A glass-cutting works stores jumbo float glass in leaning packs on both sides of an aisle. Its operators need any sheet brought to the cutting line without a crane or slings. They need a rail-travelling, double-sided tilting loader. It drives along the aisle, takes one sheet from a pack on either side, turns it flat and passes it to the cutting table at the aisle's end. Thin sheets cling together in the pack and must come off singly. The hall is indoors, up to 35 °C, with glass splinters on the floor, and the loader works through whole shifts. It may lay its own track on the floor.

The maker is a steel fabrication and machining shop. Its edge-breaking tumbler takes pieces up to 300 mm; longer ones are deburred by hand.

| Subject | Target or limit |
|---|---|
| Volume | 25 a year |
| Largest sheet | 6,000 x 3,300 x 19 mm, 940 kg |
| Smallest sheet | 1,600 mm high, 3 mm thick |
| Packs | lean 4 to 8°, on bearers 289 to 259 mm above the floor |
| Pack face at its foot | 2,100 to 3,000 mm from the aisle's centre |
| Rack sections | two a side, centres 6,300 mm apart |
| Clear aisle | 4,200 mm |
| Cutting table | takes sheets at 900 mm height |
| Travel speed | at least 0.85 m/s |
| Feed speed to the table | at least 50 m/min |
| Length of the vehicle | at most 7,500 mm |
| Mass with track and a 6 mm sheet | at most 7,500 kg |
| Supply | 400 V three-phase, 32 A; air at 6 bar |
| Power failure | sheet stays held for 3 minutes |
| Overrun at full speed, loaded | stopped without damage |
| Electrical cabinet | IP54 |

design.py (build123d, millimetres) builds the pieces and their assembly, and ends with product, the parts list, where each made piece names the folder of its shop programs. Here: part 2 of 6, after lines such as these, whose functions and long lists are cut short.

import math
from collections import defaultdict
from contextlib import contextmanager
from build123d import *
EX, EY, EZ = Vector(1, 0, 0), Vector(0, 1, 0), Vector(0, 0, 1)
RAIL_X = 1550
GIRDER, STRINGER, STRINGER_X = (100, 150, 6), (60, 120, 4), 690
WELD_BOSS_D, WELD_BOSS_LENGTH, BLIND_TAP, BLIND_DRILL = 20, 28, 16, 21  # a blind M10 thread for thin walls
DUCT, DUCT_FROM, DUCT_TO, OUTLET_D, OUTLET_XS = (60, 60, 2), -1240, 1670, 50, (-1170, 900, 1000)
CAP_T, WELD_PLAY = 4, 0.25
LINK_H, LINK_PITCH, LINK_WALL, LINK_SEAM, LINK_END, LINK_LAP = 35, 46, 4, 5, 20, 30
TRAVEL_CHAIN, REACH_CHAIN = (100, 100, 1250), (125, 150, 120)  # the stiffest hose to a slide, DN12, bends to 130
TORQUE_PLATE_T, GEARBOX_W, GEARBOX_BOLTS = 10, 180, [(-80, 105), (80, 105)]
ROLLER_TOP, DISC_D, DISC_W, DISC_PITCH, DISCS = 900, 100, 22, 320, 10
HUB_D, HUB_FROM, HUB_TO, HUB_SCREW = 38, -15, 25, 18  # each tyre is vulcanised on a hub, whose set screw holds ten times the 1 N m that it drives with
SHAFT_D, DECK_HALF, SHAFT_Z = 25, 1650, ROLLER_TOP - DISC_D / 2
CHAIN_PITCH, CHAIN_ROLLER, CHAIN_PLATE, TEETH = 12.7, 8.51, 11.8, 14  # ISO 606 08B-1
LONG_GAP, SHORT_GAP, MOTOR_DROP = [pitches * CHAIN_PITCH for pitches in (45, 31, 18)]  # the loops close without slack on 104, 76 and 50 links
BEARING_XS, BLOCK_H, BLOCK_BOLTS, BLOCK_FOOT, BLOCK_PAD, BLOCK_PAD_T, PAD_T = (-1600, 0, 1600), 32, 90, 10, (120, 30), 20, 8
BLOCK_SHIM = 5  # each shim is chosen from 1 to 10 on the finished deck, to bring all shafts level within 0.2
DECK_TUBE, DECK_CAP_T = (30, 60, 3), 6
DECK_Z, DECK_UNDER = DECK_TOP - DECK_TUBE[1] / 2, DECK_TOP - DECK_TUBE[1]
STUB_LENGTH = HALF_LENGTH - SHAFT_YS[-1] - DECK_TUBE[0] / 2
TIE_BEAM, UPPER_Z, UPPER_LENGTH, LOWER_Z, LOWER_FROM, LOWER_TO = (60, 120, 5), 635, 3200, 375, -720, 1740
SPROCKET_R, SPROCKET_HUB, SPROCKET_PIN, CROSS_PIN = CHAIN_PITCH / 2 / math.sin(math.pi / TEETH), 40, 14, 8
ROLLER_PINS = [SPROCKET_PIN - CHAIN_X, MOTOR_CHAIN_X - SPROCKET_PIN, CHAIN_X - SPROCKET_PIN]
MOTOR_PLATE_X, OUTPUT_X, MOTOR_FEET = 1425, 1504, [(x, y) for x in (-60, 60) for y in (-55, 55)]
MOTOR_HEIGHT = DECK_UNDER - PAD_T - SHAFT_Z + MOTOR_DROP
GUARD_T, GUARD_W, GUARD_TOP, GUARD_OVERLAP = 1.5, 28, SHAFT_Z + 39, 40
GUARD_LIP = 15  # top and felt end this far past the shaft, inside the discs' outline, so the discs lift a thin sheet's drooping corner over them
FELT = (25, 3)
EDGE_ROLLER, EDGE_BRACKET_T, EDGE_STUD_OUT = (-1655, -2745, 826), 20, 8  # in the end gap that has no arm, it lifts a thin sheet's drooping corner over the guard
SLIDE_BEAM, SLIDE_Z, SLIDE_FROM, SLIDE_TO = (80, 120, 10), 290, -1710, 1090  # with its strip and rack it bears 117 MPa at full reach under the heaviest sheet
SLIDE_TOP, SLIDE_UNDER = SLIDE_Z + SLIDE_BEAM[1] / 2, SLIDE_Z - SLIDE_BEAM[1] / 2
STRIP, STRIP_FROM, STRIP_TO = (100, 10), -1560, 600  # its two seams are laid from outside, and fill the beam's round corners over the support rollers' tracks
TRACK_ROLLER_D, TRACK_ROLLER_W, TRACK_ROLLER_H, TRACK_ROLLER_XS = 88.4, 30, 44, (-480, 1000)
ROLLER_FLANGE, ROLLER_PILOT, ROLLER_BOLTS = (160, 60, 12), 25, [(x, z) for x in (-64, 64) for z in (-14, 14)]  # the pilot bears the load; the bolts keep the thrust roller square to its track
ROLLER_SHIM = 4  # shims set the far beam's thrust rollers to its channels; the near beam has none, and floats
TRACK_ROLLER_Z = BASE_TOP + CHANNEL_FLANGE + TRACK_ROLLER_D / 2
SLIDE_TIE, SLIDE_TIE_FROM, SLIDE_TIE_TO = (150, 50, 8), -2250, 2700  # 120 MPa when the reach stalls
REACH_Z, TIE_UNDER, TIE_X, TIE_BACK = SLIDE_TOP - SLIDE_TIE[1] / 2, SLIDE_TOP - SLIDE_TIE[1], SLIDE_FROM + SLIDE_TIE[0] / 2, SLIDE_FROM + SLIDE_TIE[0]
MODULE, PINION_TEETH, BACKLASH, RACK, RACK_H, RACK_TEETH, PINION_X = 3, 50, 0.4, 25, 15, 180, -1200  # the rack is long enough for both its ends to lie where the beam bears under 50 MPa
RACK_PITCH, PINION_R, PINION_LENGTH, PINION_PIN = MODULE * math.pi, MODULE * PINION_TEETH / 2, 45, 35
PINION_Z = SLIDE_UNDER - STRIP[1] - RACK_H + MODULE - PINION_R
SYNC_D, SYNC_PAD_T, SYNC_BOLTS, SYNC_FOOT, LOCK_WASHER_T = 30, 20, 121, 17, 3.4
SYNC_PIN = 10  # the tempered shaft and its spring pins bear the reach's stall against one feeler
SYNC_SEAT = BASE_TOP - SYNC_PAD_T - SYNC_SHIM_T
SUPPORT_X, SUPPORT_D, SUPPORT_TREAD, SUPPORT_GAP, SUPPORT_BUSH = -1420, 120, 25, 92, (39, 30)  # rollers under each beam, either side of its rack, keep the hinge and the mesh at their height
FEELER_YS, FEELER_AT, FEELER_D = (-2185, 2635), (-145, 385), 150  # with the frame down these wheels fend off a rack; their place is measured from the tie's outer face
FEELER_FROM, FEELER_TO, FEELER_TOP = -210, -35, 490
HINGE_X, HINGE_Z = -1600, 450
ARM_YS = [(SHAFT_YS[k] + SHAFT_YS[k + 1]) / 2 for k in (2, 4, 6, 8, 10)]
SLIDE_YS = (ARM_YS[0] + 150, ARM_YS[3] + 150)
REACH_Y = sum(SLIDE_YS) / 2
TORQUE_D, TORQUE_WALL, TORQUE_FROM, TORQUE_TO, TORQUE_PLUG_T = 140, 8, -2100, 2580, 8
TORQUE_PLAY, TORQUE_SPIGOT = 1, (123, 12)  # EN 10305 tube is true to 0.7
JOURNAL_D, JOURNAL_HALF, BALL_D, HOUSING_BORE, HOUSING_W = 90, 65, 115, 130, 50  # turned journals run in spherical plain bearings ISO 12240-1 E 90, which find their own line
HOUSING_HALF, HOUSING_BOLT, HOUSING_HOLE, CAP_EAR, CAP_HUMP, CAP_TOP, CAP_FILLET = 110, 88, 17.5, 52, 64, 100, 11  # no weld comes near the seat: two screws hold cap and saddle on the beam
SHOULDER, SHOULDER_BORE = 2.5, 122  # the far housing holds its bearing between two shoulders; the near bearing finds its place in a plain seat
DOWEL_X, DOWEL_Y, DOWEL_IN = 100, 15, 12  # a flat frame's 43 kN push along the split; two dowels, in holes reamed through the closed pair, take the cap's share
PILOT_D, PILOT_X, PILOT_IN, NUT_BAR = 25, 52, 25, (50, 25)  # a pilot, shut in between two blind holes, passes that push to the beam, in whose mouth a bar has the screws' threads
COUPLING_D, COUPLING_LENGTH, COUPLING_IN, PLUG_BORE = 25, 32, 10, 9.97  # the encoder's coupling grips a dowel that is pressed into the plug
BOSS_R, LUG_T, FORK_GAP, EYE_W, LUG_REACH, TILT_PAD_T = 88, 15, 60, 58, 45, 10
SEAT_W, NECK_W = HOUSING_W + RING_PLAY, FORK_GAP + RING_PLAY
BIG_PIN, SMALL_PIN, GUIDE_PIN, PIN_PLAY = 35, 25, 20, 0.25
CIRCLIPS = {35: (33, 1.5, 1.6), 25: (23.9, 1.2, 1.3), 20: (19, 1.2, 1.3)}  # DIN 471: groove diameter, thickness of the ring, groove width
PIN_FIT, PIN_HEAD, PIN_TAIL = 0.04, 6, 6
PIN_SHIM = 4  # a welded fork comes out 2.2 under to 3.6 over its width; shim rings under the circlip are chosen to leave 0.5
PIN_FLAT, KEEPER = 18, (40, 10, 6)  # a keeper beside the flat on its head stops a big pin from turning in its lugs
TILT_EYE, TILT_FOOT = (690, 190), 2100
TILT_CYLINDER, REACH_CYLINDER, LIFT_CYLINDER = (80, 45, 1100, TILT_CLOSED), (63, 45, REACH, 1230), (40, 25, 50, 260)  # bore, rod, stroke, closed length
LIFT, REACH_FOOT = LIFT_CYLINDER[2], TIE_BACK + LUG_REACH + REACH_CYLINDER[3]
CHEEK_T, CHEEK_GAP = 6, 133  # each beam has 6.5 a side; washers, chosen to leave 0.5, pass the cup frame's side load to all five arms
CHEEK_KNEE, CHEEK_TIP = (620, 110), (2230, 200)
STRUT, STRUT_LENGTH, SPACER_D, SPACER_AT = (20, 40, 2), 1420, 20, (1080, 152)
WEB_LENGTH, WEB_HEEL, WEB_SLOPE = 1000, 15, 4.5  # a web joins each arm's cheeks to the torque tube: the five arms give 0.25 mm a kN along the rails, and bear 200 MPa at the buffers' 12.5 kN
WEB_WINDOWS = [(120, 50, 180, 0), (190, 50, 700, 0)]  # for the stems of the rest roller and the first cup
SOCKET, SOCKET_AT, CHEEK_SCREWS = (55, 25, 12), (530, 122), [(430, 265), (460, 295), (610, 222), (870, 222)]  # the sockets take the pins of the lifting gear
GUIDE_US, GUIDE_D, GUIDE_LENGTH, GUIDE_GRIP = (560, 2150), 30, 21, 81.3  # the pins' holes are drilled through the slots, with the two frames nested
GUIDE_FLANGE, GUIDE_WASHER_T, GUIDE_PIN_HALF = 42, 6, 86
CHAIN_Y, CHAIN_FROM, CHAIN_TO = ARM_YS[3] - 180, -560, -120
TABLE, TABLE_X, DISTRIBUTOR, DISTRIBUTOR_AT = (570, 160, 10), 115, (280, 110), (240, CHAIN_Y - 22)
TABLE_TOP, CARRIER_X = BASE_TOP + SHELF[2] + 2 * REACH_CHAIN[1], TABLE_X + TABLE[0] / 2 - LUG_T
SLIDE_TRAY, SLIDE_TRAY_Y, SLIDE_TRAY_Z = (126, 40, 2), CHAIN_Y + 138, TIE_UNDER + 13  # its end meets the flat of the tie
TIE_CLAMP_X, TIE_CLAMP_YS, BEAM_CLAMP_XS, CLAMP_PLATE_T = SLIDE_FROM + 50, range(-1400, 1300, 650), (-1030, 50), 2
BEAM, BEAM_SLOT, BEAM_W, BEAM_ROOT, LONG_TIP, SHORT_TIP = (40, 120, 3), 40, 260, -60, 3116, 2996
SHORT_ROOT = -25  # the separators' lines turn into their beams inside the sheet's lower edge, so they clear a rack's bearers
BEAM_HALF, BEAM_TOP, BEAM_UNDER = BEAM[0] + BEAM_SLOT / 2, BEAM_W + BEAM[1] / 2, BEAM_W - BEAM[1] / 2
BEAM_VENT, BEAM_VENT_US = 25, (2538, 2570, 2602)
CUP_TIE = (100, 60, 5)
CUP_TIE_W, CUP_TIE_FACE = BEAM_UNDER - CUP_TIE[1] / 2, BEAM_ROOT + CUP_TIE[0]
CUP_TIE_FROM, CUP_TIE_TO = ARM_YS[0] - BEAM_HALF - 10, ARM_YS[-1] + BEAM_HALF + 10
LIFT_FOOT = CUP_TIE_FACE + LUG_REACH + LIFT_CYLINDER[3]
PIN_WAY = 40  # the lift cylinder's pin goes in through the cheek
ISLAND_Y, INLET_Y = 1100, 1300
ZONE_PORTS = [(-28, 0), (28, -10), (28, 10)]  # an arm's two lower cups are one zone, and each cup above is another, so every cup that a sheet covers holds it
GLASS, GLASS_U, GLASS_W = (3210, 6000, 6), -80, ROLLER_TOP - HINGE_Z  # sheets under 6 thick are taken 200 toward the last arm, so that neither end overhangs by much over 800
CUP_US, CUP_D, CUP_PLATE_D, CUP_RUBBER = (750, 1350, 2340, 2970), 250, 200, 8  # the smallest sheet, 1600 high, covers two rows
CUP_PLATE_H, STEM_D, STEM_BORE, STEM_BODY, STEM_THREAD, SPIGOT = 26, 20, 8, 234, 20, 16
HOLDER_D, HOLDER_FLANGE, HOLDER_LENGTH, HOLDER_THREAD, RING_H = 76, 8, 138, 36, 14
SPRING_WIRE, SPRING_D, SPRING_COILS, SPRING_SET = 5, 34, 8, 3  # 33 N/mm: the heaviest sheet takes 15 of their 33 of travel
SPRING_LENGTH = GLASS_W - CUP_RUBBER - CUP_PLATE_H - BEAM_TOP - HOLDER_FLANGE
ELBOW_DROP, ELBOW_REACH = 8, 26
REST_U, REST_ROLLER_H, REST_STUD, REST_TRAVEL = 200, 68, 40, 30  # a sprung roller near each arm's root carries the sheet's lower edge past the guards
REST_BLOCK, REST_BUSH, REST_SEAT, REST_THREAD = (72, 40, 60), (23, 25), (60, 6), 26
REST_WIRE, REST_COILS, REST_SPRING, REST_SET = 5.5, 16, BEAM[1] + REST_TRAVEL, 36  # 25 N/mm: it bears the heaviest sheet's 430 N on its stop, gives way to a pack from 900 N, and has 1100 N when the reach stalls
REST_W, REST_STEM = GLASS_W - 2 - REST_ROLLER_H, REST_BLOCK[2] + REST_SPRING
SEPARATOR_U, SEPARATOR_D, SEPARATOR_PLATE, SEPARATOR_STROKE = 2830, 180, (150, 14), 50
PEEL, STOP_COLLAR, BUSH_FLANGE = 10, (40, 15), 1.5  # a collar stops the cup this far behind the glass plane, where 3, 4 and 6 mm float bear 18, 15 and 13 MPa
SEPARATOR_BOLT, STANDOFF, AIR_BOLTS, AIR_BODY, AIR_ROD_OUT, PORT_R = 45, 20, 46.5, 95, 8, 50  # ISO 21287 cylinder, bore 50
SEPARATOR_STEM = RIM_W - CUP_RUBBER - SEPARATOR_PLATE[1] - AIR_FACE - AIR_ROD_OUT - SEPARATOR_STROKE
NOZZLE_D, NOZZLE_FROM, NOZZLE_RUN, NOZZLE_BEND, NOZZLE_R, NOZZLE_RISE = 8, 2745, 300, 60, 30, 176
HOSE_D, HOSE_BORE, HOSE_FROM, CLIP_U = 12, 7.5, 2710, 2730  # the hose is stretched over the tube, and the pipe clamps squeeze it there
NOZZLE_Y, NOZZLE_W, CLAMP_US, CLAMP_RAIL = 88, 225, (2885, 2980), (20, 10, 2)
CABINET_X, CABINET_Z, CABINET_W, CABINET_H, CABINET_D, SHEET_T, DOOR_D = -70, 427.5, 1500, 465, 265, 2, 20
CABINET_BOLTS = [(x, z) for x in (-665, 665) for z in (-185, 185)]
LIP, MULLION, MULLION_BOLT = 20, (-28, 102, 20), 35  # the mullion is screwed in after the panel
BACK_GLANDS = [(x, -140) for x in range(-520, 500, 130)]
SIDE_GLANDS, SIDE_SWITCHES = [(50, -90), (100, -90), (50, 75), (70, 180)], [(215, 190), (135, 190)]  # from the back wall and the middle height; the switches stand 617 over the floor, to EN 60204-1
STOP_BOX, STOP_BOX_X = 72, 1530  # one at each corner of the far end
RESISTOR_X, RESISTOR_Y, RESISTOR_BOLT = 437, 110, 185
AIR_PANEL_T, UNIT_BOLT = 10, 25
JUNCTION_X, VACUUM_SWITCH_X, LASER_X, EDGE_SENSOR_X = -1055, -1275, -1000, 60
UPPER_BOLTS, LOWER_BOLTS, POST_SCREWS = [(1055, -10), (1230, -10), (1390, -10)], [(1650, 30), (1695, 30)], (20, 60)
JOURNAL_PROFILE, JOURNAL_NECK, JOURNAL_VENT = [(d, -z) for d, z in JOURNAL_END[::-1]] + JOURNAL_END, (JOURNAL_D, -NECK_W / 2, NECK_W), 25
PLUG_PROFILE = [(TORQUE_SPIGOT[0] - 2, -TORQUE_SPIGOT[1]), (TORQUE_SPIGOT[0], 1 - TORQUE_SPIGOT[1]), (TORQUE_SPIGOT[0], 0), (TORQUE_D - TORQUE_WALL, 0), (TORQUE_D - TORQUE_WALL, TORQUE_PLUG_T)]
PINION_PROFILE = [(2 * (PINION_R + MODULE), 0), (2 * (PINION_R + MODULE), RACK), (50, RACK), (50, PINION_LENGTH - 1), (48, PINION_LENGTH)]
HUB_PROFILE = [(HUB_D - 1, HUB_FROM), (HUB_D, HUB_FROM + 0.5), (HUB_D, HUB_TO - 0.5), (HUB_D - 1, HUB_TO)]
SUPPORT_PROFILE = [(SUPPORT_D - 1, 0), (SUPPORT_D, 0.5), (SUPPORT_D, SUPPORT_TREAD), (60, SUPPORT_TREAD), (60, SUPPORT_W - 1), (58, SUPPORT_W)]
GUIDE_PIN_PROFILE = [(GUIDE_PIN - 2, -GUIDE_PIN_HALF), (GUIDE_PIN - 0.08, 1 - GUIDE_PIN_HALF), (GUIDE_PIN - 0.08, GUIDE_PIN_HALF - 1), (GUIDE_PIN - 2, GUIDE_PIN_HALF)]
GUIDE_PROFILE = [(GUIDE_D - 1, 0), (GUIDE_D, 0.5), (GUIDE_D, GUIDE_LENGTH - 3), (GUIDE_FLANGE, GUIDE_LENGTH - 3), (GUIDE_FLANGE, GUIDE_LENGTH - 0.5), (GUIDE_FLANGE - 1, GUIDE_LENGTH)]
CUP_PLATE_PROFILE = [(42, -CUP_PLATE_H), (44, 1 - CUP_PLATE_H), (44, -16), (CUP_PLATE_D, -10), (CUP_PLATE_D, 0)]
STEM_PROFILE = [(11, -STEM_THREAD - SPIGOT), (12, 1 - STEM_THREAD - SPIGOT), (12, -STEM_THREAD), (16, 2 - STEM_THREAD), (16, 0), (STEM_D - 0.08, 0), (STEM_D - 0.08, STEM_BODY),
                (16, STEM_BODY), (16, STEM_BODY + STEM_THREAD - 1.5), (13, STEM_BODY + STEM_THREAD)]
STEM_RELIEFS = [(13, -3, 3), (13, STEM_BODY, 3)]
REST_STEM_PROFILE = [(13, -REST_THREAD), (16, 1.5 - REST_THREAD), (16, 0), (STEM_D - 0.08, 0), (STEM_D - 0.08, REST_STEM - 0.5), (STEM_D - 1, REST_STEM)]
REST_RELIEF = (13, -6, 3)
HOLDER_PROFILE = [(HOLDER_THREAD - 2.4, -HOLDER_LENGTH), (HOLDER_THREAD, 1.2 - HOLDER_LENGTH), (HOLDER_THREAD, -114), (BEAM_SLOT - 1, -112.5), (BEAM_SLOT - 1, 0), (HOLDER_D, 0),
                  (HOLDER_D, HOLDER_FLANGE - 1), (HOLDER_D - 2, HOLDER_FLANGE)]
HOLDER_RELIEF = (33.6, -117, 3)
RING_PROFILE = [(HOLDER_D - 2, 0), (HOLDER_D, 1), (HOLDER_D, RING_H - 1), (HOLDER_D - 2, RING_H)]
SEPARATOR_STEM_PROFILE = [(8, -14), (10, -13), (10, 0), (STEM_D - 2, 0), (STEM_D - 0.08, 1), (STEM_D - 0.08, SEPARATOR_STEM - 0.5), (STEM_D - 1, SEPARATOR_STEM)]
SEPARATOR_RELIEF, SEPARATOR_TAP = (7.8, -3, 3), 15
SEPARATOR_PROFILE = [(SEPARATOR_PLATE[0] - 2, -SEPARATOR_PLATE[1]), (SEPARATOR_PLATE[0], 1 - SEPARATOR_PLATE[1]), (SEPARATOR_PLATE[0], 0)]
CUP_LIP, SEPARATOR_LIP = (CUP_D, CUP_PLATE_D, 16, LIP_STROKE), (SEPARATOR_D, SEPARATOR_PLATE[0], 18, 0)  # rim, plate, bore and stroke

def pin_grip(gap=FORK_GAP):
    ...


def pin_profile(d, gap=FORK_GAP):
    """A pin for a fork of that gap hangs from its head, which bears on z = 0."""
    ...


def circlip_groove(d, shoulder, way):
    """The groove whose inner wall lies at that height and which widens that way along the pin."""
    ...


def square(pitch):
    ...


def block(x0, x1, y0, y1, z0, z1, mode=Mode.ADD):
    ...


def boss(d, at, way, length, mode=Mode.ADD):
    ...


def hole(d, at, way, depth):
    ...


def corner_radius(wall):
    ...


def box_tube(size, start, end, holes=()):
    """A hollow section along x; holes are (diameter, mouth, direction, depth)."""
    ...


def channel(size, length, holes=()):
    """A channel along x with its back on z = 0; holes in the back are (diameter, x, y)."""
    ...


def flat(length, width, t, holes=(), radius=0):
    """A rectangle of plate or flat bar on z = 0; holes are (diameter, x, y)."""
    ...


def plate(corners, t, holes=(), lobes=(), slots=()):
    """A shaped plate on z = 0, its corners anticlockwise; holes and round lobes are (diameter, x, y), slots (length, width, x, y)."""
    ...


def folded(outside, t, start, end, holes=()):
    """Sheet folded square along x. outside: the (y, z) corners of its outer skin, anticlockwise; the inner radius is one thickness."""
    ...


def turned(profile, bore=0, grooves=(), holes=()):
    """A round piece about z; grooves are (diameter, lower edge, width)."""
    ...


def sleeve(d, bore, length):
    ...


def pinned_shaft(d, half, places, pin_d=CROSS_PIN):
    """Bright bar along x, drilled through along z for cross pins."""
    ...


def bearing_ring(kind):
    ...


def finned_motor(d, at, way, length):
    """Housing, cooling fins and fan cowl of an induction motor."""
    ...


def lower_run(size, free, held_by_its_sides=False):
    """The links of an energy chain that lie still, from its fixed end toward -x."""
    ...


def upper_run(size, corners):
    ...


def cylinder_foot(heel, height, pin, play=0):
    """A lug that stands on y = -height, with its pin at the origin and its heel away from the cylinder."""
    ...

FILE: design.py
def make_edge_bracket():
    x, _, z = EDGE_ROLLER
    face, middle = BEARING_XS[0] - DECK_TUBE[0] / 2 - x, DECK_Z - z + EDGE_STUD_OUT
    with BuildPart() as bracket:
        add(plate([(-14, 0), (-14, -40), (face - 15, middle - 22), (face, middle - 22), (face, middle + 22), (14, -15), (14, 0)], EDGE_BRACKET_T))
        hole(10, (0, 0, EDGE_BRACKET_T / 2), -EY, REST_STUD - 4)
        hole(8.5, (0, 0, EDGE_BRACKET_T / 2), -EY, REST_STUD + 1)
    return bracket.part


def make_stub_tube():
    return box_tube(DECK_TUBE, 0, STUB_LENGTH)


def make_tube_plug():
    w, h, wall = DECK_TUBE
    with BuildPart() as plug:
        add(flat(w, h, 4, radius=2 * wall))
        with Locations((0, 0, -14)):
            add(flat(w - 2 * wall, h - 2 * wall, 14, radius=wall))
    return plug.part


def make_cross_tube_cap():
    return flat(*DECK_TUBE[:2], DECK_CAP_T, [(6, 0, 0)], corner_radius(DECK_TUBE[2]))


def make_bearing_pad():
    return flat(*BLOCK_PAD, BLOCK_PAD_T, [(8, x, 0) for x in (-BLOCK_BOLTS / 2, BLOCK_BOLTS / 2)])


def make_bearing_shim():
    return flat(*BLOCK_PAD, BLOCK_SHIM, [(9, x, 0) for x in (-BLOCK_BOLTS / 2, BLOCK_BOLTS / 2)], 3)


def make_upper_beam():
    w, h, wall = TIE_BEAM
    holes = [(5, (x + bolt, -w / 2, z), EY, wall) for x, z in ((JUNCTION_X, -12), (-STOP_BOX_X, 0), (STOP_BOX_X, 0)) for bolt in (-UNIT_BOLT, UNIT_BOLT)]
    holes += [(5, (VACUUM_SWITCH_X + x, 0, h / 2), -EZ, wall) for x in (-UNIT_BOLT, UNIT_BOLT)]
    return box_tube(TIE_BEAM, -UPPER_LENGTH / 2, UPPER_LENGTH / 2, holes + [(8, (x, -w / 2, z), EY, wall) for x, z in UPPER_BOLTS])


def make_lower_beam():
    return box_tube(TIE_BEAM, LOWER_FROM, LOWER_TO, [(8, (x, -TIE_BEAM[0] / 2, z), EY, TIE_BEAM[2]) for x, z in LOWER_BOLTS])


def make_motor_plate():
    return flat(170, 150, PAD_T, [(11, x, y) for x, y in MOTOR_FEET], 10)


def make_sensor_tab():
    return plate([(-40, -20), (20, -20), (20, 20), (-40, 20)], DECK_CAP_T, [(18, 0, 0)])


def make_roller_shaft():
    return pinned_shaft(SHAFT_D, DECK_HALF, ROLLER_PINS[::2])


def make_end_roller_shaft():
    return pinned_shaft(SHAFT_D, DECK_HALF, ROLLER_PINS[-1:])


def make_driven_roller_shaft():
    return pinned_shaft(SHAFT_D, DECK_HALF, ROLLER_PINS)


def disc_half_section():
    """Foot, web and crowned tyre above the middle plane, as (radius, height)."""
    r, h, seat = DISC_D / 2, DISC_W / 2, HUB_D / 2
    return [(seat, h), (seat + 1, h - 2), (seat + 4, 4), (r - 10, 4), (r - 9, h), (r - 3, h), (r - 0.5, 5), (r, 0)]


def revolved(section):
    with BuildPart() as ring:
        with BuildSketch(Plane.XZ):
            Polygon(*section, align=None)
        revolve(axis=Axis.Z)
    return ring.part


def make_disc():
    upper = disc_half_section()
    return revolved([(r, -z) for r, z in upper] + upper[-2::-1])


def make_disc_hub():
    return turned(HUB_PROFILE, SHAFT_D, holes=[(6, (0, 0, HUB_SCREW), EX, HUB_D)])


def pillow_block(height, length, bolts, foot, width, hub, bolt_hole, ring):
    """Its foot stands on z = 0, with the bolts on x and the shaft along y."""
    with BuildPart() as housing:
        add(flat(length, width, foot, [(bolt_hole, x, 0) for x in (-bolts / 2, bolts / 2)], 6))
        with BuildSketch(Plane.XZ):
            Rectangle(hub, height, align=(Align.CENTER, Align.MIN))
            with Locations((0, height)):
                Circle(hub / 2)
                Circle(ring / 2 + 0.05, mode=Mode.SUBTRACT)
        extrude(amount=min(0.4 * width, 14), both=True)
    return housing.part


def make_shaft_bearing_housing():
    return pillow_block(BLOCK_H, 112, BLOCK_BOLTS, BLOCK_FOOT, 20, 60, 10, 34)


def make_shaft_bearing_ring():
    return bearing_ring("Shaft")


def make_sprocket():
    with BuildPart() as sprocket:
        with BuildSketch():
            Circle(SPROCKET_R + 2)
            with PolarLocations(SPROCKET_R, TEETH):
                Circle(CHAIN_ROLLER / 2 + 0.05, mode=Mode.SUBTRACT)
                Polygon((-1.5, -4), (3, -5.8), (3, 5.8), (-1.5, 4), align=None, mode=Mode.SUBTRACT)
        extrude(amount=3.6, both=True)
        boss(SPROCKET_HUB, (0, 0, 0), EZ, 22)
        hole(SHAFT_D, (0, 0, -4), EZ, 26)
        hole(CROSS_PIN, (-SPROCKET_R, 0, SPROCKET_PIN), EX, 2 * SPROCKET_R)
    return sprocket.part


def spring_pin(d, wall, length):
    """ISO 8752"""
    with BuildPart() as piece:
        add(turned([(d - 0.6, -length / 2), (d, 2 - length / 2), (d, length / 2)], d - 2 * wall))
        block(0, d, -0.3, 0.3, -length, length, Mode.SUBTRACT)
    return piece.part


def make_sprocket_pin():
    return spring_pin(CROSS_PIN, 1.5, 40)


def make_pinion_pin():
    return spring_pin(SYNC_PIN, 2, 50)


def roller_chain(span, gap_angle):
    """A loop round sprockets at x = 0 and x = span, which have a tooth gap at that angle."""
    seats = [Vector(SPROCKET_R, 0).rotate(Axis.Z, gap_angle + k * 360 / TEETH) for k in range(TEETH)]
    rollers = [p + EX * span * (p.X > 0) for p in seats if abs(p.X) > 1]
    count = round(span / CHAIN_PITCH / 4)
    rollers += [(span * (k + 0.5) / count, y) for k in range(count) for y in (-SPROCKET_R, SPROCKET_R)]
    with BuildPart() as chain:
        with BuildSketch(Plane.XY.offset(-7.5), Plane.XY.offset(3.9)):
            with Locations((span / 2, 0)):
                SlotCenterToCenter(span, 2 * SPROCKET_R + CHAIN_PLATE)
                SlotCenterToCenter(span, 2 * SPROCKET_R - CHAIN_PLATE, mode=Mode.SUBTRACT)
        extrude(amount=3.6)
        with Locations(*rollers):
            Cylinder(CHAIN_ROLLER / 2, 7.8)
    return chain.part


def make_long_chain():
    return roller_chain(LONG_GAP, 90)


def make_short_chain():
    return roller_chain(SHORT_GAP, 90)


def make_motor_chain():
    return roller_chain(MOTOR_DROP, 0)


def chain_guard(gap):
    """Its slots let it follow the levelled shafts."""
    top, lip, end = GUARD_TOP - DECK_Z, gap / 2 + GUARD_LIP, gap / 2 + GUARD_OVERLAP
    bend = top - 2 * GUARD_T
    with BuildPart() as guard:
        add(folded([(GUARD_T, -15), (GUARD_T, top), (-GUARD_W, top)], GUARD_T, -end, end))
        with BuildSketch(Plane.XZ):
            Polygon((lip, top), (lip, bend), (end, bend - (end - lip)), (end, top), align=None)
            mirror(about=Plane.YZ)
        extrude(amount=GUARD_W, both=True, mode=Mode.SUBTRACT)
        with BuildSketch(Plane.XZ):
            with GridLocations(gap, 1, 2, 1):
                SlotCenterToCenter(2 * BLOCK_SHIM, 7, rotation=90)
        extrude(amount=-GUARD_T, mode=Mode.SUBTRACT)
    return guard.part


def make_long_guard():
    return chain_guard(LONG_GAP)


def make_short_guard():
    return chain_guard(SHORT_GAP)


def make_long_felt():
    return flat(LONG_GAP + 2 * GUARD_LIP, *FELT)


def make_short_felt():
    return flat(SHORT_GAP + 2 * GUARD_LIP, *FELT)


def make_roller_gearmotor():
    """It hangs by its feet; the origin is on the output's axis, which runs along x, under their middle."""
    with BuildPart() as case:
        boss(160, (-80, 0, 0), EX, 170)
        block(-75, 75, -68, 68, 0, MOTOR_HEIGHT)
        finned_motor(176, (-80, 0, 0), -EX, 360)  # the brake is under its cowl
        block(-230, -130, -135, -70, -45, 45)  # terminal box
        hole(SHAFT_D + 0.1, (90, 0, 0), -EX, 80)
        for x, y in MOTOR_FEET:
            hole(10, (x, y, MOTOR_HEIGHT), -EZ, 18)
    return case.part


def make_roller_output():
    return pinned_shaft(SHAFT_D, 67, [ROLLER_PINS[1] - OUTPUT_X])


# ---------------------------------------------------------------- reach slides


def make_slide_beam():
    (w, h, wall), z = SLIDE_BEAM, TRACK_ROLLER_Z - SLIDE_Z
    rollers = [(d, (x + a, -w / 2, z + b), EY, w) for x in TRACK_ROLLER_XS for d, a, b in ((ROLLER_PILOT, 0, 0), *[(10, *spot) for spot in ROLLER_BOLTS])]
    housing = [(d, (HINGE_X + x, 0, h / 2), -EZ, wall) for d, x in ((HOUSING_HOLE, -HOUSING_BOLT), (PILOT_D, PILOT_X), (HOUSING_HOLE, HOUSING_BOLT))]
    return box_tube(SLIDE_BEAM, SLIDE_FROM, SLIDE_TO, rollers + housing)


def make_nut_bar():
    with BuildPart() as bar:
        add(flat(2 * HOUSING_HALF, *NUT_BAR, [(16, -HOUSING_BOLT, 0), (16, HOUSING_BOLT, 0)]))
        hole(PILOT_D, (PILOT_X, 0, NUT_BAR[1]), -EZ, PILOT_IN - SLIDE_BEAM[2])
    return bar.part


def make_wear_strip():
    return flat(STRIP_TO - STRIP_FROM, *STRIP)


def make_chain_carrier():
    """It stands on the far beam, reaches over the channel, and bears the tray and the table. Its x runs along the rails, from the chain's middle."""
    beam, tray, table, top = SLIDE_YS[1] - CHAIN_Y, SLIDE_TRAY_Y - CHAIN_Y, TABLE[1] / 2, TABLE_TOP - TABLE[2]
    near, far = tray - SLIDE_TRAY[0] / 2, tray + SLIDE_TRAY[0] / 2
    return plate([(-table, top), (-table, top - 20), (near - 5, SLIDE_TRAY_Z - 5), (far, SLIDE_TRAY_Z - 5), (far, SLIDE_TOP), (beam + 20, SLIDE_TOP), (beam + 20, SLIDE_TOP + 30), (far, SLIDE_TOP + 55), (table, top)], LUG_T)


def make_chain_table():
    holes = [(5, CHAIN_TO - TABLE_X, s * UNIT_BOLT) for s in (-1, 1)] + [(5, DISTRIBUTOR_AT[0] - TABLE_X + s * UNIT_BOLT, DISTRIBUTOR_AT[1] - CHAIN_Y) for s in (-1, 1)]
    return flat(*TABLE, holes, 5)


def make_slide_tray():
    w, h, t = SLIDE_TRAY
    return folded([(-w / 2, h), (-w / 2, 0), (w / 2, 0), (w / 2, h)], t, TIE_BACK, CARRIER_X)


def make_line_clamp():
    with BuildPart() as clamp:
        block(-10, 10, -38, 38, 0, 19)
        block(-10, 10, -33, 33, CLAMP_PLATE_T, 16, Mode.SUBTRACT)
    return clamp.part


def make_reach_chain_end():
    return lower_run(REACH_CHAIN, 2 * LINK_LAP)


def make_reach_chain():
    return upper_run(REACH_CHAIN, [(CHAIN_TO - CHAIN_FROM + LINK_END, LINK_H / 2 + 2 * REACH_CHAIN[1])])


def make_union_block():
    return screwed_unit(110, 40)


def make_distributor():
    return screwed_unit(*DISTRIBUTOR)


def make_near_tie_end():
    return box_tube(SLIDE_TIE, SLIDE_TIE_FROM, SLIDE_YS[0] - SLIDE_BEAM[0] / 2)


def make_slide_tie():
    return box_tube(SLIDE_TIE, SLIDE_YS[0] + SLIDE_BEAM[0] / 2, SLIDE_YS[1] - SLIDE_BEAM[0] / 2, [(8, (SLIDE_YS[0] + 300, 0, -SLIDE_TIE[1] / 2), EZ, SLIDE_TIE[2])])


def make_far_tie_end():
    return box_tube(SLIDE_TIE, SLIDE_YS[1] + SLIDE_BEAM[0] / 2, SLIDE_TIE_TO)


def make_roller_shim():
    return flat(*ROLLER_FLANGE[:2], ROLLER_SHIM, [(ROLLER_PILOT + 1, 0, 0), *[(11, *spot) for spot in ROLLER_BOLTS]], 3)


def make_track_roller():
    """Its flange lies on z = 0. The thrust roller in its face runs along x, on the channel's web."""
    foot, d = ROLLER_FLANGE[2], TRACK_ROLLER_D
    tip = foot + TRACK_ROLLER_H
    back, face = tip - 3.5 - TRACK_ROLLER_W, tip - 3.5
    with BuildPart() as roller:
        add(flat(*ROLLER_FLANGE, [(11, *spot) for spot in ROLLER_BOLTS], 3))
        add(turned([(ROLLER_PILOT - 2, -12), (ROLLER_PILOT - 0.04, -11), (ROLLER_PILOT - 0.04, foot), (59, foot), (59, back), (d - 4, back), (d, back + 2), (d, face - 3), (d - 6, face)]))
        boss(26, (0, -10, tip - 13), EY, 20)
    return roller.part


def make_support_lug():
    face = GIRDER[0] / 2 - RAIL_X - SUPPORT_X
    return plate([(face, -98), (-30, -98), (40, -35), (40, 34), (-30, 34), (face, 28)], LUG_T, [(BIG_PIN + PIN_PLAY, 0, 0)])


def make_support_roller():
    return turned(SUPPORT_PROFILE, SUPPORT_BUSH[0])


def make_support_bush():
    return sleeve(SUPPORT_BUSH[0], BIG_PIN + 0.1, SUPPORT_BUSH[1])


def make_rack():
    slope, half = math.tan(math.radians(20)), RACK_PITCH / 4
    with BuildPart() as rack:
        Box(RACK_TEETH * RACK_PITCH, RACK, RACK_H)
        with BuildSketch(Plane.XZ):
            with Locations((0, RACK_H / 2 - MODULE)):
                with GridLocations(RACK_PITCH, 1, RACK_TEETH + 1, 1):
                    deep = 1.25 * MODULE
                    Polygon((deep * slope - half, -deep), (half - deep * slope, -deep), (half + deep * slope, deep), (-half - deep * slope, deep), align=None)
        extrude(amount=RACK, both=True, mode=Mode.SUBTRACT)
    return rack.part


def make_pinion():
    base, root, tip = PINION_R * math.cos(math.radians(20)), PINION_R - 1.25 * MODULE, PINION_R + MODULE

    def involute(r):
        return math.tan(math.acos(base / r)) - math.acos(base / r)

    def flank(r, tooth, side):
        half = (RACK_PITCH / 2 - BACKLASH) / 2 / PINION_R + involute(PINION_R) - involute(r)
        return Vector(r, 0).rotate(Axis.Z, tooth * 360 / PINION_TEETH + side * math.degrees(half))

    with BuildPart() as pinion:
        with BuildSketch():
            with BuildLine():
                for k in range(PINION_TEETH):
                    ThreePointArc(*[flank(r, k, -1) for r in (root, PINION_R, tip)])
                    Line(flank(tip, k, -1), flank(tip, k, 1))
                    ThreePointArc(*[flank(r, k, 1) for r in (tip, PINION_R, root)])
                    Line(flank(root, k, 1), flank(root, k + 1, -1))
            make_face()
        extrude(amount=RACK)
        add(turned(PINION_PROFILE[2:]))
        hole(SYNC_D, (0, 0, 0), EZ, PINION_LENGTH)
        hole(SYNC_PIN, (-PINION_R, 0, PINION_PIN), EX, 2 * PINION_R)
    return pinion.part


def make_pinion_shaft():
    face = SLIDE_YS[1] - REACH_Y - RACK / 2
    return pinned_shaft(SYNC_D, face + PINION_LENGTH + 2.5, [-face - PINION_PIN, face + PINION_PIN], SYNC_PIN)


def make_pinion_bearing_housing():
    return pillow_block(SYNC_SEAT - PINION_Z, 165, SYNC_BOLTS, SYNC_FOOT, 48, 82, 17, 40)


def make_pinion_bearing_ring():
    return bearing_ring("Pinion")


def housing_holes(shoulder):
    """The bearing's seat about z, between shoulders if it has any, and the two screws' holes."""
    hole(HOUSING_BORE, (0, 0, -SEAT_W / 2), EZ, SEAT_W)
    if shoulder:
        hole(SHOULDER_BORE, (0, 0, -HOUSING_W), EZ, 2 * HOUSING_W)
    for x in (-HOUSING_BOLT, HOUSING_BOLT):
        hole(HOUSING_HOLE, (x, CAP_EAR, 0), -EY, CAP_EAR + HINGE_Z - SLIDE_TOP)

def saddle(shoulder):
    half, sole = HOUSING_W / 2 + shoulder, SLIDE_TOP - HINGE_Z
    with BuildPart() as piece:
        block(-HOUSING_HALF, HOUSING_HALF, sole, 0, -half, half)
        housing_holes(shoulder)
        hole(PILOT_D, (PILOT_X, sole, 0), EY, PILOT_IN + 2)
        for x in (-DOWEL_X, DOWEL_X):
            hole(10, (x, 0, -DOWEL_Y), -EY, DOWEL_IN + 2)
    return piece.part


def make_saddle():
    return saddle(0)


def make_locating_saddle():
    return saddle(SHOULDER)


def bearing_cap(shoulder):
    half = HOUSING_W / 2 + shoulder
    with BuildPart() as cap:
        block(-HOUSING_HALF, HOUSING_HALF, 0, CAP_EAR, -half, half)
        block(-CAP_HUMP, CAP_HUMP, 0, CAP_TOP, -half, half)
        fillet([e for e in cap.edges().filter_by(Axis.Z).group_by(Axis.Y)[1] if abs(e.center().X) < HOUSING_BOLT], CAP_FILLET)
        housing_holes(shoulder)
        for x in (-DOWEL_X, DOWEL_X):
            hole(10, (x, 0, -DOWEL_Y), EY, CAP_EAR)
        hole(6, (0, CAP_TOP, 0), -EY, 9)  # grease way
        hole(5, (0, CAP_TOP, 0), -EY, CAP_TOP)
    return cap.part


def make_bearing_cap():
    return bearing_cap(0)


def make_locating_cap():
    return bearing_cap(SHOULDER)


def make_pilot_dowel():
    return turned([(PILOT_D - 3, -PILOT_IN), (PILOT_D, 3 - PILOT_IN), (PILOT_D, PILOT_IN - 3), (PILOT_D - 3, PILOT_IN)])


def make_bearing_shell():
    with BuildPart() as shell:
        Cylinder(HOUSING_BORE / 2, HOUSING_W)
        Sphere(BALL_D / 2 + 0.08, mode=Mode.SUBTRACT)
        split(bisect_by=Plane.XZ, keep=Keep.BOTTOM)
        hole(6, (0, 0, 0), EY, HOUSING_BORE)  # grease way
    return shell.part


def make_bearing_ball():
    with BuildPart() as ball:
        with BuildSketch(Plane.XZ):
            Circle(BALL_D / 2)
            with Locations((JOURNAL_D / 2, 0)):
                Rectangle(BALL_D, FORK_GAP, align=(Align.MIN, Align.CENTER), mode=Mode.INTERSECT)
        revolve(axis=Axis.Z, revolution_arc=180)
    return ball.part


def make_tilt_pad():
    return flat(260, 120, TILT_PAD_T, radius=5)


def make_tilt_foot():
    return cylinder_foot(170, HINGE_Z - SLIDE_TOP - TILT_PAD_T, BIG_PIN)


def make_feeler_cheek():
    outline = [(0, TIE_UNDER), (0, SLIDE_TOP), (FEELER_TO, 375), (FEELER_TO, FEELER_TOP), (FEELER_FROM, FEELER_TOP), (FEELER_FROM, 330), (-80, 330)]
    return plate(outline, LUG_T, [(SMALL_PIN + PIN_PLAY, *FEELER_AT)])


def make_feeler_cover():
    return flat(FEELER_TO - FEELER_FROM, FORK_GAP + 2 * LUG_T, DECK_CAP_T)


def make_feeler_wheel():
    half = [(50, FORK_GAP / 2 - 0.5), (50, 22), (FEELER_D - 10, 22), (FEELER_D, 14)]
    return turned([(d, -z) for d, z in half] + half[::-1], SMALL_PIN + 0.1)


def make_encoder_bracket():
    low = SLIDE_TOP - HINGE_Z
    with BuildPart() as bracket:
        add(plate([(-95, low), (-45, low), (0, -60), (120, -20), (120, 40), (-40, 40), (-95, -60)], TORQUE_PLATE_T, [(16, 0, 0), (5, -26, -26), (5, 26, 26)]))
        for x in (-10, 100):
            hole(5, (x, 40, TORQUE_PLATE_T / 2), -EY, 13)
            hole(4.2, (x, 40, TORQUE_PLATE_T / 2), -EY, 16)
    return bracket.part


def make_encoder_cover():
    return folded([(0, GUARD_T), (-110, GUARD_T), (-110, -130)], GUARD_T, -25, 125, [(5.5, (x, -TORQUE_PLATE_T / 2, 0), EZ, GUARD_T) for x in (-10, 100)])


def make_encoder_body():
    with BuildPart() as body:
        add(flat(64, 64, 4, [(5.5, -26, -26), (5.5, 26, 26)], 5))
        boss(58, (0, 0, 0), EZ, 50)
        hole(10.1, (0, 0, 0), EZ, 25)
    return body.part


def make_encoder_shaft():
    return turned([(10, -25), (10, 24)])


def make_encoder_coupling():
    with BuildPart() as coupling:
        add(turned([(COUPLING_D, 0), (COUPLING_D, COUPLING_LENGTH)], 10, [(COUPLING_D - 2, COUPLING_IN + 1, COUPLING_LENGTH - 2 * COUPLING_IN - 2)]))
        for z in (0, COUPLING_LENGTH - COUPLING_IN):  # the slits of its clamp hubs
            block(0, COUPLING_D, -0.5, 0.5, z, z + COUPLING_IN, Mode.SUBTRACT)
    return coupling.part


# ---------------------------------------------------------------- hydraulic cylinders


def cylinder_eye(x, pin):
    """An eye with a spherical plain bearing, the two spacers that fill the fork, and a grease nipple."""
    boss(2.3 * pin, (x, -0.4 * pin, 0), EY, 0.8 * pin)
    boss(1.4 * pin + 12, (x, -EYE_W / 2, 0), EY, EYE_W)
    boss(7, (x, 0, 0), EZ, 1.15 * pin + 10)
    hole(pin + 0.06, (x, -FORK_GAP / 2, 0), EY, FORK_GAP)


def cylinder_room(size, pin):
    """Where the bore begins, the piston's length, and where the barrel ends, from the rear pin."""
    return pin + 30, 0.8 * size[0], size[3] - 2 * pin


def cylinder_ports(size, pin):
    start, piston, _ = cylinder_room(size, pin)
    return [Vector(x, 0, 0.6 * size[0] + 16) for x in (start + 10, start + piston + size[2] - 10)]


def cylinder_barrel(size, pin):
    """The rear pin lies along y at the origin, the rod points to +x and the ports face +z."""
    bore, rod, stroke, _ = size
    start, piston, front = cylinder_room(size, pin)
    with BuildPart() as barrel:
        boss(1.2 * bore, (pin + 12, 0, 0), EX, front - pin - 12)
        boss(rod, (0, 0, 0), EX, start)
        cylinder_eye(0, pin)
        for port in cylinder_ports(size, pin):  # a load-holding valve on each port
            block(port.X - 16, port.X + 16, -14, 14, 0, port.Z)
            hole(8, port, -EZ, port.Z)
        hole(bore, (start, 0, 0), EX, piston + stroke)
        hole(rod + 0.1, (start, 0, 0), EX, front)
    return barrel.part


def cylinder_rod(size, pin):
    bore, rod, _, closed = size
    start, piston, _ = cylinder_room(size, pin)
    with BuildPart() as piece:
        boss(bore - 0.1, (start, 0, 0), EX, piston)
        boss(rod, (start, 0, 0), EX, closed - start)
        cylinder_eye(closed, pin)
    return piece.part


def make_tilt_barrel():
    return cylinder_barrel(TILT_CYLINDER, BIG_PIN)


def make_tilt_rod():
    return cylinder_rod(TILT_CYLINDER, BIG_PIN)


def make_reach_barrel():
    return cylinder_barrel(REACH_CYLINDER, SMALL_PIN)


def make_reach_rod():
    return cylinder_rod(REACH_CYLINDER, SMALL_PIN)


def make_lift_barrel():
    return cylinder_barrel(LIFT_CYLINDER, SMALL_PIN)


def make_lift_rod():
    return cylinder_rod(LIFT_CYLINDER, SMALL_PIN)


def kept_pin(gap):
    with BuildPart() as piece:
        add(turned(pin_profile(BIG_PIN, gap), grooves=[circlip_groove(BIG_PIN, -pin_grip(gap), -1)]))
        block(-BIG_PIN, BIG_PIN, PIN_FLAT, BIG_PIN, 0, PIN_HEAD, Mode.SUBTRACT)
    return piece.part


def make_big_pin():
    return kept_pin(FORK_GAP)


def make_support_pin():
    return kept_pin(SUPPORT_GAP)


def make_pin_keeper():
    return flat(*KEEPER)


def make_small_pin():
    return turned(pin_profile(SMALL_PIN), grooves=[circlip_groove(SMALL_PIN, -pin_grip(), -1)])


def make_big_shim():
    return sleeve(BIG_PIN + 10, BIG_PIN + 0.1, PIN_SHIM)


def make_small_shim():
    return sleeve(SMALL_PIN + 10, SMALL_PIN + 0.1, PIN_SHIM)


def circlip(d, back, lug, lug_width, gap, eye):
    """DIN 471, sprung into its groove."""
    groove, t, _ = CIRCLIPS[d]
    inner, across = groove / 2, (gap + lug_width) / 2
    with BuildPart() as ring:
        with BuildSketch() as outline:
            with Locations((0, 0.2 * back)):
                Circle(inner + 0.8 * back)
            with Locations((-across, -0.6 * inner), (across, -0.6 * inner)):
                Rectangle(lug_width, inner + lug, align=(Align.CENTER, Align.MAX))
            Circle(inner + lug, mode=Mode.INTERSECT)
            Circle(inner, mode=Mode.SUBTRACT)
            Rectangle(gap, inner + 2 * lug, align=(Align.CENTER, Align.MAX), mode=Mode.SUBTRACT)
            fillet(outline.vertices(), 0.15 * back)
            down = math.sqrt((inner + lug - eye) ** 2 - across ** 2)
            with Locations((-across, -down), (across, -down)):
                Circle(eye / 2, mode=Mode.SUBTRACT)
        extrude(amount=t)
    return ring.part


def make_big_circlip():
    return circlip(BIG_PIN, 3.9, 5.6, 5, 5, 2.5)


def make_small_circlip():
    return circlip(SMALL_PIN, 3, 4.4, 4, 4.2, 2)


def make_guide_circlip():
    return circlip(GUIDE_PIN, 2.6, 4, 4, 3.6, 2)


# ---------------------------------------------------------------- tilting frames


def torque_tube(length):
    return sleeve(TORQUE_D, TORQUE_D - 2 * TORQUE_WALL, length)


def make_short_torque_tube():
    return torque_tube(SLIDE_YS[0] - JOURNAL_HALF - TORQUE_FROM)


def make_torque_tube():
    return torque_tube(SLIDE_YS[1] - SLIDE_YS[0] - 2 * JOURNAL_HALF)


def make_end_torque_tube():
    return torque_tube(TORQUE_TO - SLIDE_YS[1] - JOURNAL_HALF)


def make_journal():
    return turned(JOURNAL_PROFILE, JOURNAL_VENT, [JOURNAL_NECK])


def make_torque_plug():
    return turned(PLUG_PROFILE, PLUG_BORE)


def make_lever():
    u, w = TILT_EYE
    outline = [(46, -74), (u + 25, w - 42), (u, w + 49), (280, 215), (140, 120), (-14, 86)]
    holes = [(TORQUE_D + WELD_PLAY, 0, 0), (BIG_PIN, u, w), (SMALL_PIN + PIN_PLAY, LIFT_FOOT, CUP_TIE_W)]
    return plate(outline, LUG_T, holes, [(2 * BOSS_R, 0, 0), (100, u, w)])


def make_arm_cheek():
    """It hangs on the torque tube while it is welded."""
    outline = [(37, -79), CHEEK_KNEE, CHEEK_TIP, (CHEEK_TIP[0], 245), (CHEEK_TIP[0] - 45, 295), (760, 315), (150, 315), (60, 200), (60, 130), (-19, 85)]
    holes = [(TORQUE_D + TORQUE_PLAY, 0, -TORQUE_PLAY / 2), (PIN_WAY, LIFT_FOOT, CUP_TIE_W), (SPACER_D + WELD_PLAY, *SPACER_AT), *[(6, u, w) for u, w in CHEEK_SCREWS]]
    return plate(outline, CHEEK_T, holes, [(2 * BOSS_R, 0, 0)], [(GUIDE_D + LIFT + 4, GUIDE_D + 0.4, u - LIFT / 2, BEAM_W) for u in GUIDE_US])


def make_arm_web():
    """It lies on the torque tube at x = 0."""
    half = CHEEK_GAP / 2
    return plate([(-WEB_HEEL, -half), (WEB_LENGTH, -half), (WEB_LENGTH, half), (-WEB_HEEL, half)], CHEEK_T, slots=WEB_WINDOWS)


def make_lifting_socket():
    return sleeve(*SOCKET)


def make_arm_strut():
    return box_tube(STRUT, 0, STRUT_LENGTH)


def make_arm_spacer():
    return sleeve(SPACER_D, 0, CHEEK_GAP + 2 * CHEEK_T)


def make_guide_pin():
    return turned(GUIDE_PIN_PROFILE, grooves=[circlip_groove(GUIDE_PIN, way * GUIDE_GRIP, way) for way in (-1, 1)])


def make_guide_roller():
    return turned(GUIDE_PROFILE, GUIDE_PIN)


def make_guide_washer():
    return sleeve(GUIDE_D + 20, GUIDE_D + 0.4, GUIDE_WASHER_T)


# ---------------------------------------------------------------- cup frames


def beam_tube(root, tip):
    """Its outer wall is at -y."""
    guides = [(GUIDE_PIN + PIN_PLAY, (u, -BEAM[0] / 2, 0), EY, BEAM[0]) for u in GUIDE_US]
    return box_tube(BEAM, root, tip, guides + [(BEAM_VENT, (u, -BEAM[0] / 2, 0), EY, BEAM[2]) for u in BEAM_VENT_US])


def make_long_beam_tube():
    return beam_tube(BEAM_ROOT, LONG_TIP)


def make_short_beam_tube():
    return beam_tube(SHORT_ROOT, SHORT_TIP)


def make_beam_cap():
    return flat(2 * BEAM_HALF, BEAM[1], CAP_T, radius=corner_radius(BEAM[2]))


def make_root_cap():  # the separators' lines enter the beam here
    with BuildPart() as cap:
        add(make_beam_cap())
        with BuildSketch():
            with Locations((BEAM_HALF - BEAM[0] / 2, 33)):
                RectangleRounded(28, 44, 4)
        extrude(amount=CAP_T, mode=Mode.SUBTRACT)
    return cap.part


def make_cup_tie():  # it is also the vacuum main
    w, h, wall = CUP_TIE
    holes = [(20, (y, -w / 2, 0), EY, wall) for y in (*ARM_YS, INLET_Y)] + [(5, (ISLAND_Y + y, 0, h / 2), -EZ, wall) for y in (-UNIT_BOLT, UNIT_BOLT)]
    return box_tube(CUP_TIE, CUP_TIE_FROM, CUP_TIE_TO, holes)


def make_cup_tie_cap():
    return flat(*CUP_TIE[:2], CAP_T, radius=corner_radius(CUP_TIE[2]))


def make_rod_lug():
    return plate([(-LUG_REACH, -20), (0, -24), (0, 24), (-LUG_REACH, 20)], LUG_T, [(SMALL_PIN + PIN_PLAY, 0, 0)], [(54, 0, 0)])


def lip_section(d, plate_d, bore, stroke):
    """A suction lip as (radius, height) from the seated glass: its back, with the skirt round its plate, and its face, each from the bore to the rim."""
    r, seat = d / 2, plate_d / 2
    back = [(bore / 2, -CUP_RUBBER), (seat, -CUP_RUBBER), (seat, -18), (seat + 4, -18), (seat + 4, -8), (r, stroke - 1.5)]
    return back, [(bore / 2, -3), (seat + 1, -3), (r - 3, stroke), (r, stroke)]


def make_cup_lip():
    back, face = lip_section(*CUP_LIP)
    rings = [p for r in (35, 60, 85) for p in ((r - 4, -3), (r, -0.5), (r + 4, -3))]
    with BuildPart() as lip:
        add(revolved(back + (face[:1] + rings + face[1:])[::-1]))
        with PolarLocations(60, 4):  # channels lead the vacuum through the support rings
            Box(66, 8, 6, mode=Mode.SUBTRACT)
    return lip.part


def make_cup_plate():
    return turned(CUP_PLATE_PROFILE, 16)


def make_cup_stem():
    return turned(STEM_PROFILE, STEM_BORE, STEM_RELIEFS)


def make_cup_spring():
    return sleeve(SPRING_D, SPRING_D - 2 * SPRING_WIRE, SPRING_LENGTH)


def make_cup_holder():
    return turned(HOLDER_PROFILE, STEM_D, [HOLDER_RELIEF])


def make_holder_ring():  # two holes take a pin spanner
    return turned(RING_PROFILE, HOLDER_THREAD, holes=[(6, (x, 0, 0), EZ, RING_H) for x in (-28, 28)])


def make_cup_elbow():
    """The stem's end seats on z = 0; the tube leaves toward -x."""
    with BuildPart() as elbow:
        boss(20, (0, 0, -2 * ELBOW_DROP), EZ, 2 * ELBOW_DROP + SPIGOT - 1)
        boss(14, (0, 0, -ELBOW_DROP), -EX, ELBOW_REACH)
        hole(11.9, (0, 0, 0), EZ, SPIGOT)  # the collet
        hole(STEM_BORE, (0, 0, 0), -EZ, ELBOW_DROP + 4)
        hole(6, (0, 0, -ELBOW_DROP), -EX, ELBOW_REACH)
    return elbow.part


def make_rest_bracket():
    return flat(*REST_BLOCK, [(REST_BUSH[0], 0, 0)])


def make_rest_bush():
    return sleeve(REST_BUSH[0], STEM_D, REST_BUSH[1])


def make_rest_stem():
    return turned(REST_STEM_PROFILE, grooves=[REST_RELIEF], holes=[(10, (0, 0, REST_STEM), -EZ, BLIND_TAP), (8.5, (0, 0, REST_STEM), -EZ, BLIND_DRILL)])


def make_rest_spring():
    return sleeve(SPRING_D, SPRING_D - 2 * REST_WIRE, REST_SPRING)


def make_spring_seat():
    return sleeve(REST_SEAT[0], 10.5, REST_SEAT[1])


def make_rest_roller():
    """Its fork stands on z = 0, and its axle lies along x."""
    axle = REST_ROLLER_H - 25
    with BuildPart() as roller:
        block(-20, 20, -14, 14, 0, axle + 10)
        block(-16.5, 16.5, -14, 14, 8, axle + 10, Mode.SUBTRACT)
        boss(12, (-20, 0, axle), EX, 40)
        boss(50, (-15, 0, axle), EX, 30)
        boss(10, (0, 0, 0), -EZ, REST_STUD)
    return roller.part


def grommet(d, bore, panel):
    """It sits in a hole of that diameter, in a wall under z = 0"""
    return turned([(d + 2, -panel - 2), (d + 4, -panel), (d, -panel), (d, 0), (d + 5, 0), (d + 3, 2)], bore)


def make_duct_grommet():
    return grommet(OUTLET_D, OUTLET_D - 6, DUCT[2])


def make_beam_grommet():
    return grommet(BEAM_VENT, BEAM_VENT - 6, BEAM[2])


def zone_valve(zones):
    with BuildPart() as valve:
        add(flat(116, 40, 34, radius=4))
        boss(20, (0, 0, -10), EZ, 10)
        boss(30, (0, 0, 34), EZ, 36)  # coils and plug
        for x, y in ZONE_PORTS[:zones]:
            hole(8, (x, y, 34), -EZ, 10)
    return valve.part


def make_zone_valve():
    return zone_valve(2)


def make_triple_zone_valve():
    return zone_valve(3)


def make_grip_switch():
    return turned([(8, -7), (8, 0), (16, 0), (16, 30)])


def make_inlet_nipple():
    return turned([(20, -8), (20, 0), (26, 0), (26, 34), (13.5, 34), (13.5, 50)], 10)


def make_glass_sheet():
    return flat(*GLASS)


# ---------------------------------------------------------------- separators


def make_separator_lip():
    back, face = lip_section(*SEPARATOR_LIP)
    with BuildPart() as lip:
        add(revolved(back + (face[:1] + [(66, -3), (67, -0.5), (69, -0.5), (70, -3)] + face[1:])[::-1]))
        with Locations((0, 0, -2)):
            with PolarLocations(37, 8, 22.5):
                Box(50, 3, 2)
        hole(10, (0, -PORT_R, 0), -EZ, CUP_RUBBER)
    return lip.part


def make_separator_plate():
    return turned(SEPARATOR_PROFILE, 8.5, holes=[(10, (0, -PORT_R, 0), -EZ, SEPARATOR_PLATE[1])])


def make_band_clamp():
    d = SEPARATOR_PLATE[0] + 8
    with BuildPart() as clamp:
        add(sleeve(d + 1.6, d, 9))
        with Locations((0, 0, 4.5)):
            with PolarLocations(d / 2, 60, 15, 180):  # the worm's slots
                Box(4, 1.5, 5, mode=Mode.SUBTRACT)
        block(d / 2 + 0.2, d / 2 + 10, -10, 10, 0, 8)  # worm housing
    return clamp.part


def make_separator_nipple():
    return turned([(10, -10), (10, 0), (15, 0), (15, 8), (12, 8), (12, 22)], 4)


def make_bonded_seal():
    return sleeve(14, 8.7, 1)


def make_separator_stem():
    return turned(SEPARATOR_STEM_PROFILE, grooves=[SEPARATOR_RELIEF], holes=[(8, (0, 0, SEPARATOR_STEM), -EZ, SEPARATOR_TAP), (6.8, (0, 0, SEPARATOR_STEM), -EZ, SEPARATOR_TAP + 4)])


def make_separator_guide():
    return flat(120, 70, PAD_T, [(23, 0, 0), (11, -SEPARATOR_BOLT, 0), (11, SEPARATOR_BOLT, 0)], 3)


def make_separator_bush():
    return turned([(23, -15), (23, 0), (30, 0), (30, BUSH_FLANGE)], STEM_D)


def make_stop_collar():
    d, h = STOP_COLLAR
    with BuildPart() as collar:
        add(sleeve(d, STEM_D - 0.08, h))
        block(0, d, -0.8, 0.8, 0, h, Mode.SUBTRACT)
        hole(10.5, (15.5, 6, h / 2), EY, d)  # its clamp screw
    return collar.part


def make_cylinder_plate():
    return flat(120, 120, PAD_T, [(24, 0, 0), (11, -SEPARATOR_BOLT, 0), (11, SEPARATOR_BOLT, 0), *[(9, x, y) for x, y in square(AIR_BOLTS)]], 3)


def make_standoff_bar():
    return flat(110, STANDOFF, STANDOFF, [(11, 0, 0)])


def make_air_cylinder_body():
    """Its front face is z = 0."""
    with BuildPart() as body:
        for z, side, height in ((-AIR_BODY, 65.5, 16), (16 - AIR_BODY, 62, AIR_BODY - 32), (-16, 65.5, 16)):
            with BuildSketch(Plane.XY.offset(z)):
                RectangleRounded(side, side, 7)
            extrude(amount=height)
        for x, y in square(AIR_BOLTS):
            hole(8, (x, y, 0), -EZ, 16)
            hole(13, (x, y, -AIR_BODY), EZ, 1.5)  # the rear cap's sleeve screws
            hole(8, (x, y, -AIR_BODY), EZ, 12)
        hole(16.1, (0, 0, 0), -EZ, 18)
        hole(50, (0, 0, -18), -EZ, SEPARATOR_STROKE + 14)
    return body.part


def make_air_cylinder_rod():
    top = AIR_ROD_OUT + SEPARATOR_STROKE
    return turned([(49.9, -32), (49.9, -18), (16, -18), (16, top)], holes=[(10, (0, 0, top), -EZ, 17)])


def make_clamp_rail():
    return channel(CLAMP_RAIL, 105)


def hose_ring(height):
    """A post on z = 0, with a two-screw ring round a hose that runs along y."""
    boss(8, (0, 0, 0), EZ, height)
    boss(HOSE_D + 6, (0, -6, height), EY, 12)
    block(-16, 16, -5, 5, height - 3, height + 3)
    for x in (-12.5, 12.5):
        boss(6, (x, 0, height), EZ, 6)
    hole(HOSE_D, (0, -6, height), EY, 12)


def make_pipe_clamp():
    """Its foot is wedged in the rail."""
    half = CLAMP_RAIL[0] / 2 - CLAMP_RAIL[2]
    with BuildPart() as clamp:
        block(-10, 10, -half, half, 0, 8)
        hose_ring(NOZZLE_Y - BEAM_HALF - CLAMP_RAIL[2])
    return clamp.part


def make_hose_clip():
    with BuildPart() as clip:
        add(flat(30, 50, 3, radius=3))
        hose_ring(NOZZLE_Y - BEAM_HALF)
    return clip.part


def make_nozzle_hose():
    return sleeve(HOSE_D, HOSE_BORE, SHORT_TIP - HOSE_FROM)


def nozzle_path():
    """The tube's centre line: along x, then bent toward z."""
    corner, centre = Vector(NOZZLE_RUN, 0, 0), Vector(NOZZLE_RUN, 0, NOZZLE_R)
    bend = Edge.make_three_point_arc(*[centre + (corner - centre).rotate(Axis.Y, -NOZZLE_BEND * k / 2) for k in range(3)])
    return Wire([Edge.make_line((0, 0, 0), corner), bend, Edge.make_line(bend @ 1, bend @ 1 + (bend % 1) * NOZZLE_RISE)])


def make_nozzle_tube():
    with BuildPart() as tube:
        with BuildSketch(Plane.YZ):
            Circle(NOZZLE_D / 2)
            Circle(NOZZLE_D / 2 - 1, mode=Mode.SUBTRACT)
        sweep(path=nozzle_path())
    return tube.part


def make_nozzle():
    """The tube ends at the origin and comes from -z; the jet points to +x."""
    with BuildPart() as nozzle:
        with BuildSketch(Plane.XY.offset(-14)):
            RegularPolygon(9.8, 6)
        extrude(amount=26)
        boss(12, (0, 0, 12), EZ, 22)
        boss(14, (-8, 0, 34), EX, 28)
        boss(18, (20, 0, 34), EX, 5)
        hole(NOZZLE_D, (0, 0, 0), -EZ, 14)
        hole(5, (0, 0, 0), EZ, 36)
        hole(3, (0, 0, 34), EX, 25)
    return nozzle.part


# ---------------------------------------------------------------- cabinet: its origin is the middle of the back, and the doors face -y


def make_cabinet_shell():
    h, half = CABINET_H / 2, CABINET_W / 2 - SHEET_T
    holes = [(d, (x, 0, z), -EY, SHEET_T) for d, places in ((11, CABINET_BOLTS), (25.5, BACK_GLANDS)) for x, z in places]
    holes += [(5.5, (RESISTOR_X + x, -RESISTOR_Y, h), -EZ, SHEET_T) for x in (-RESISTOR_BOLT, RESISTOR_BOLT)]
    return folded([(-CABINET_D, LIP - h), (-CABINET_D, -h), (0, -h), (0, h), (-CABINET_D, h), (-CABINET_D, h - LIP)], SHEET_T, -half, half, holes)


def make_cabinet_left_wall():
    return flat(CABINET_D, CABINET_H, SHEET_T, radius=2 * SHEET_T)


def make_cabinet_right_wall():
    return flat(CABINET_D, CABINET_H, SHEET_T, [(d, CABINET_D / 2 - y, z) for d, places in ((25.5, SIDE_GLANDS), (22.3, SIDE_SWITCHES)) for y, z in places], 2 * SHEET_T)


def make_cabinet_jamb():
    return flat(CABINET_H - 2 * LIP, LIP - SHEET_T, SHEET_T)
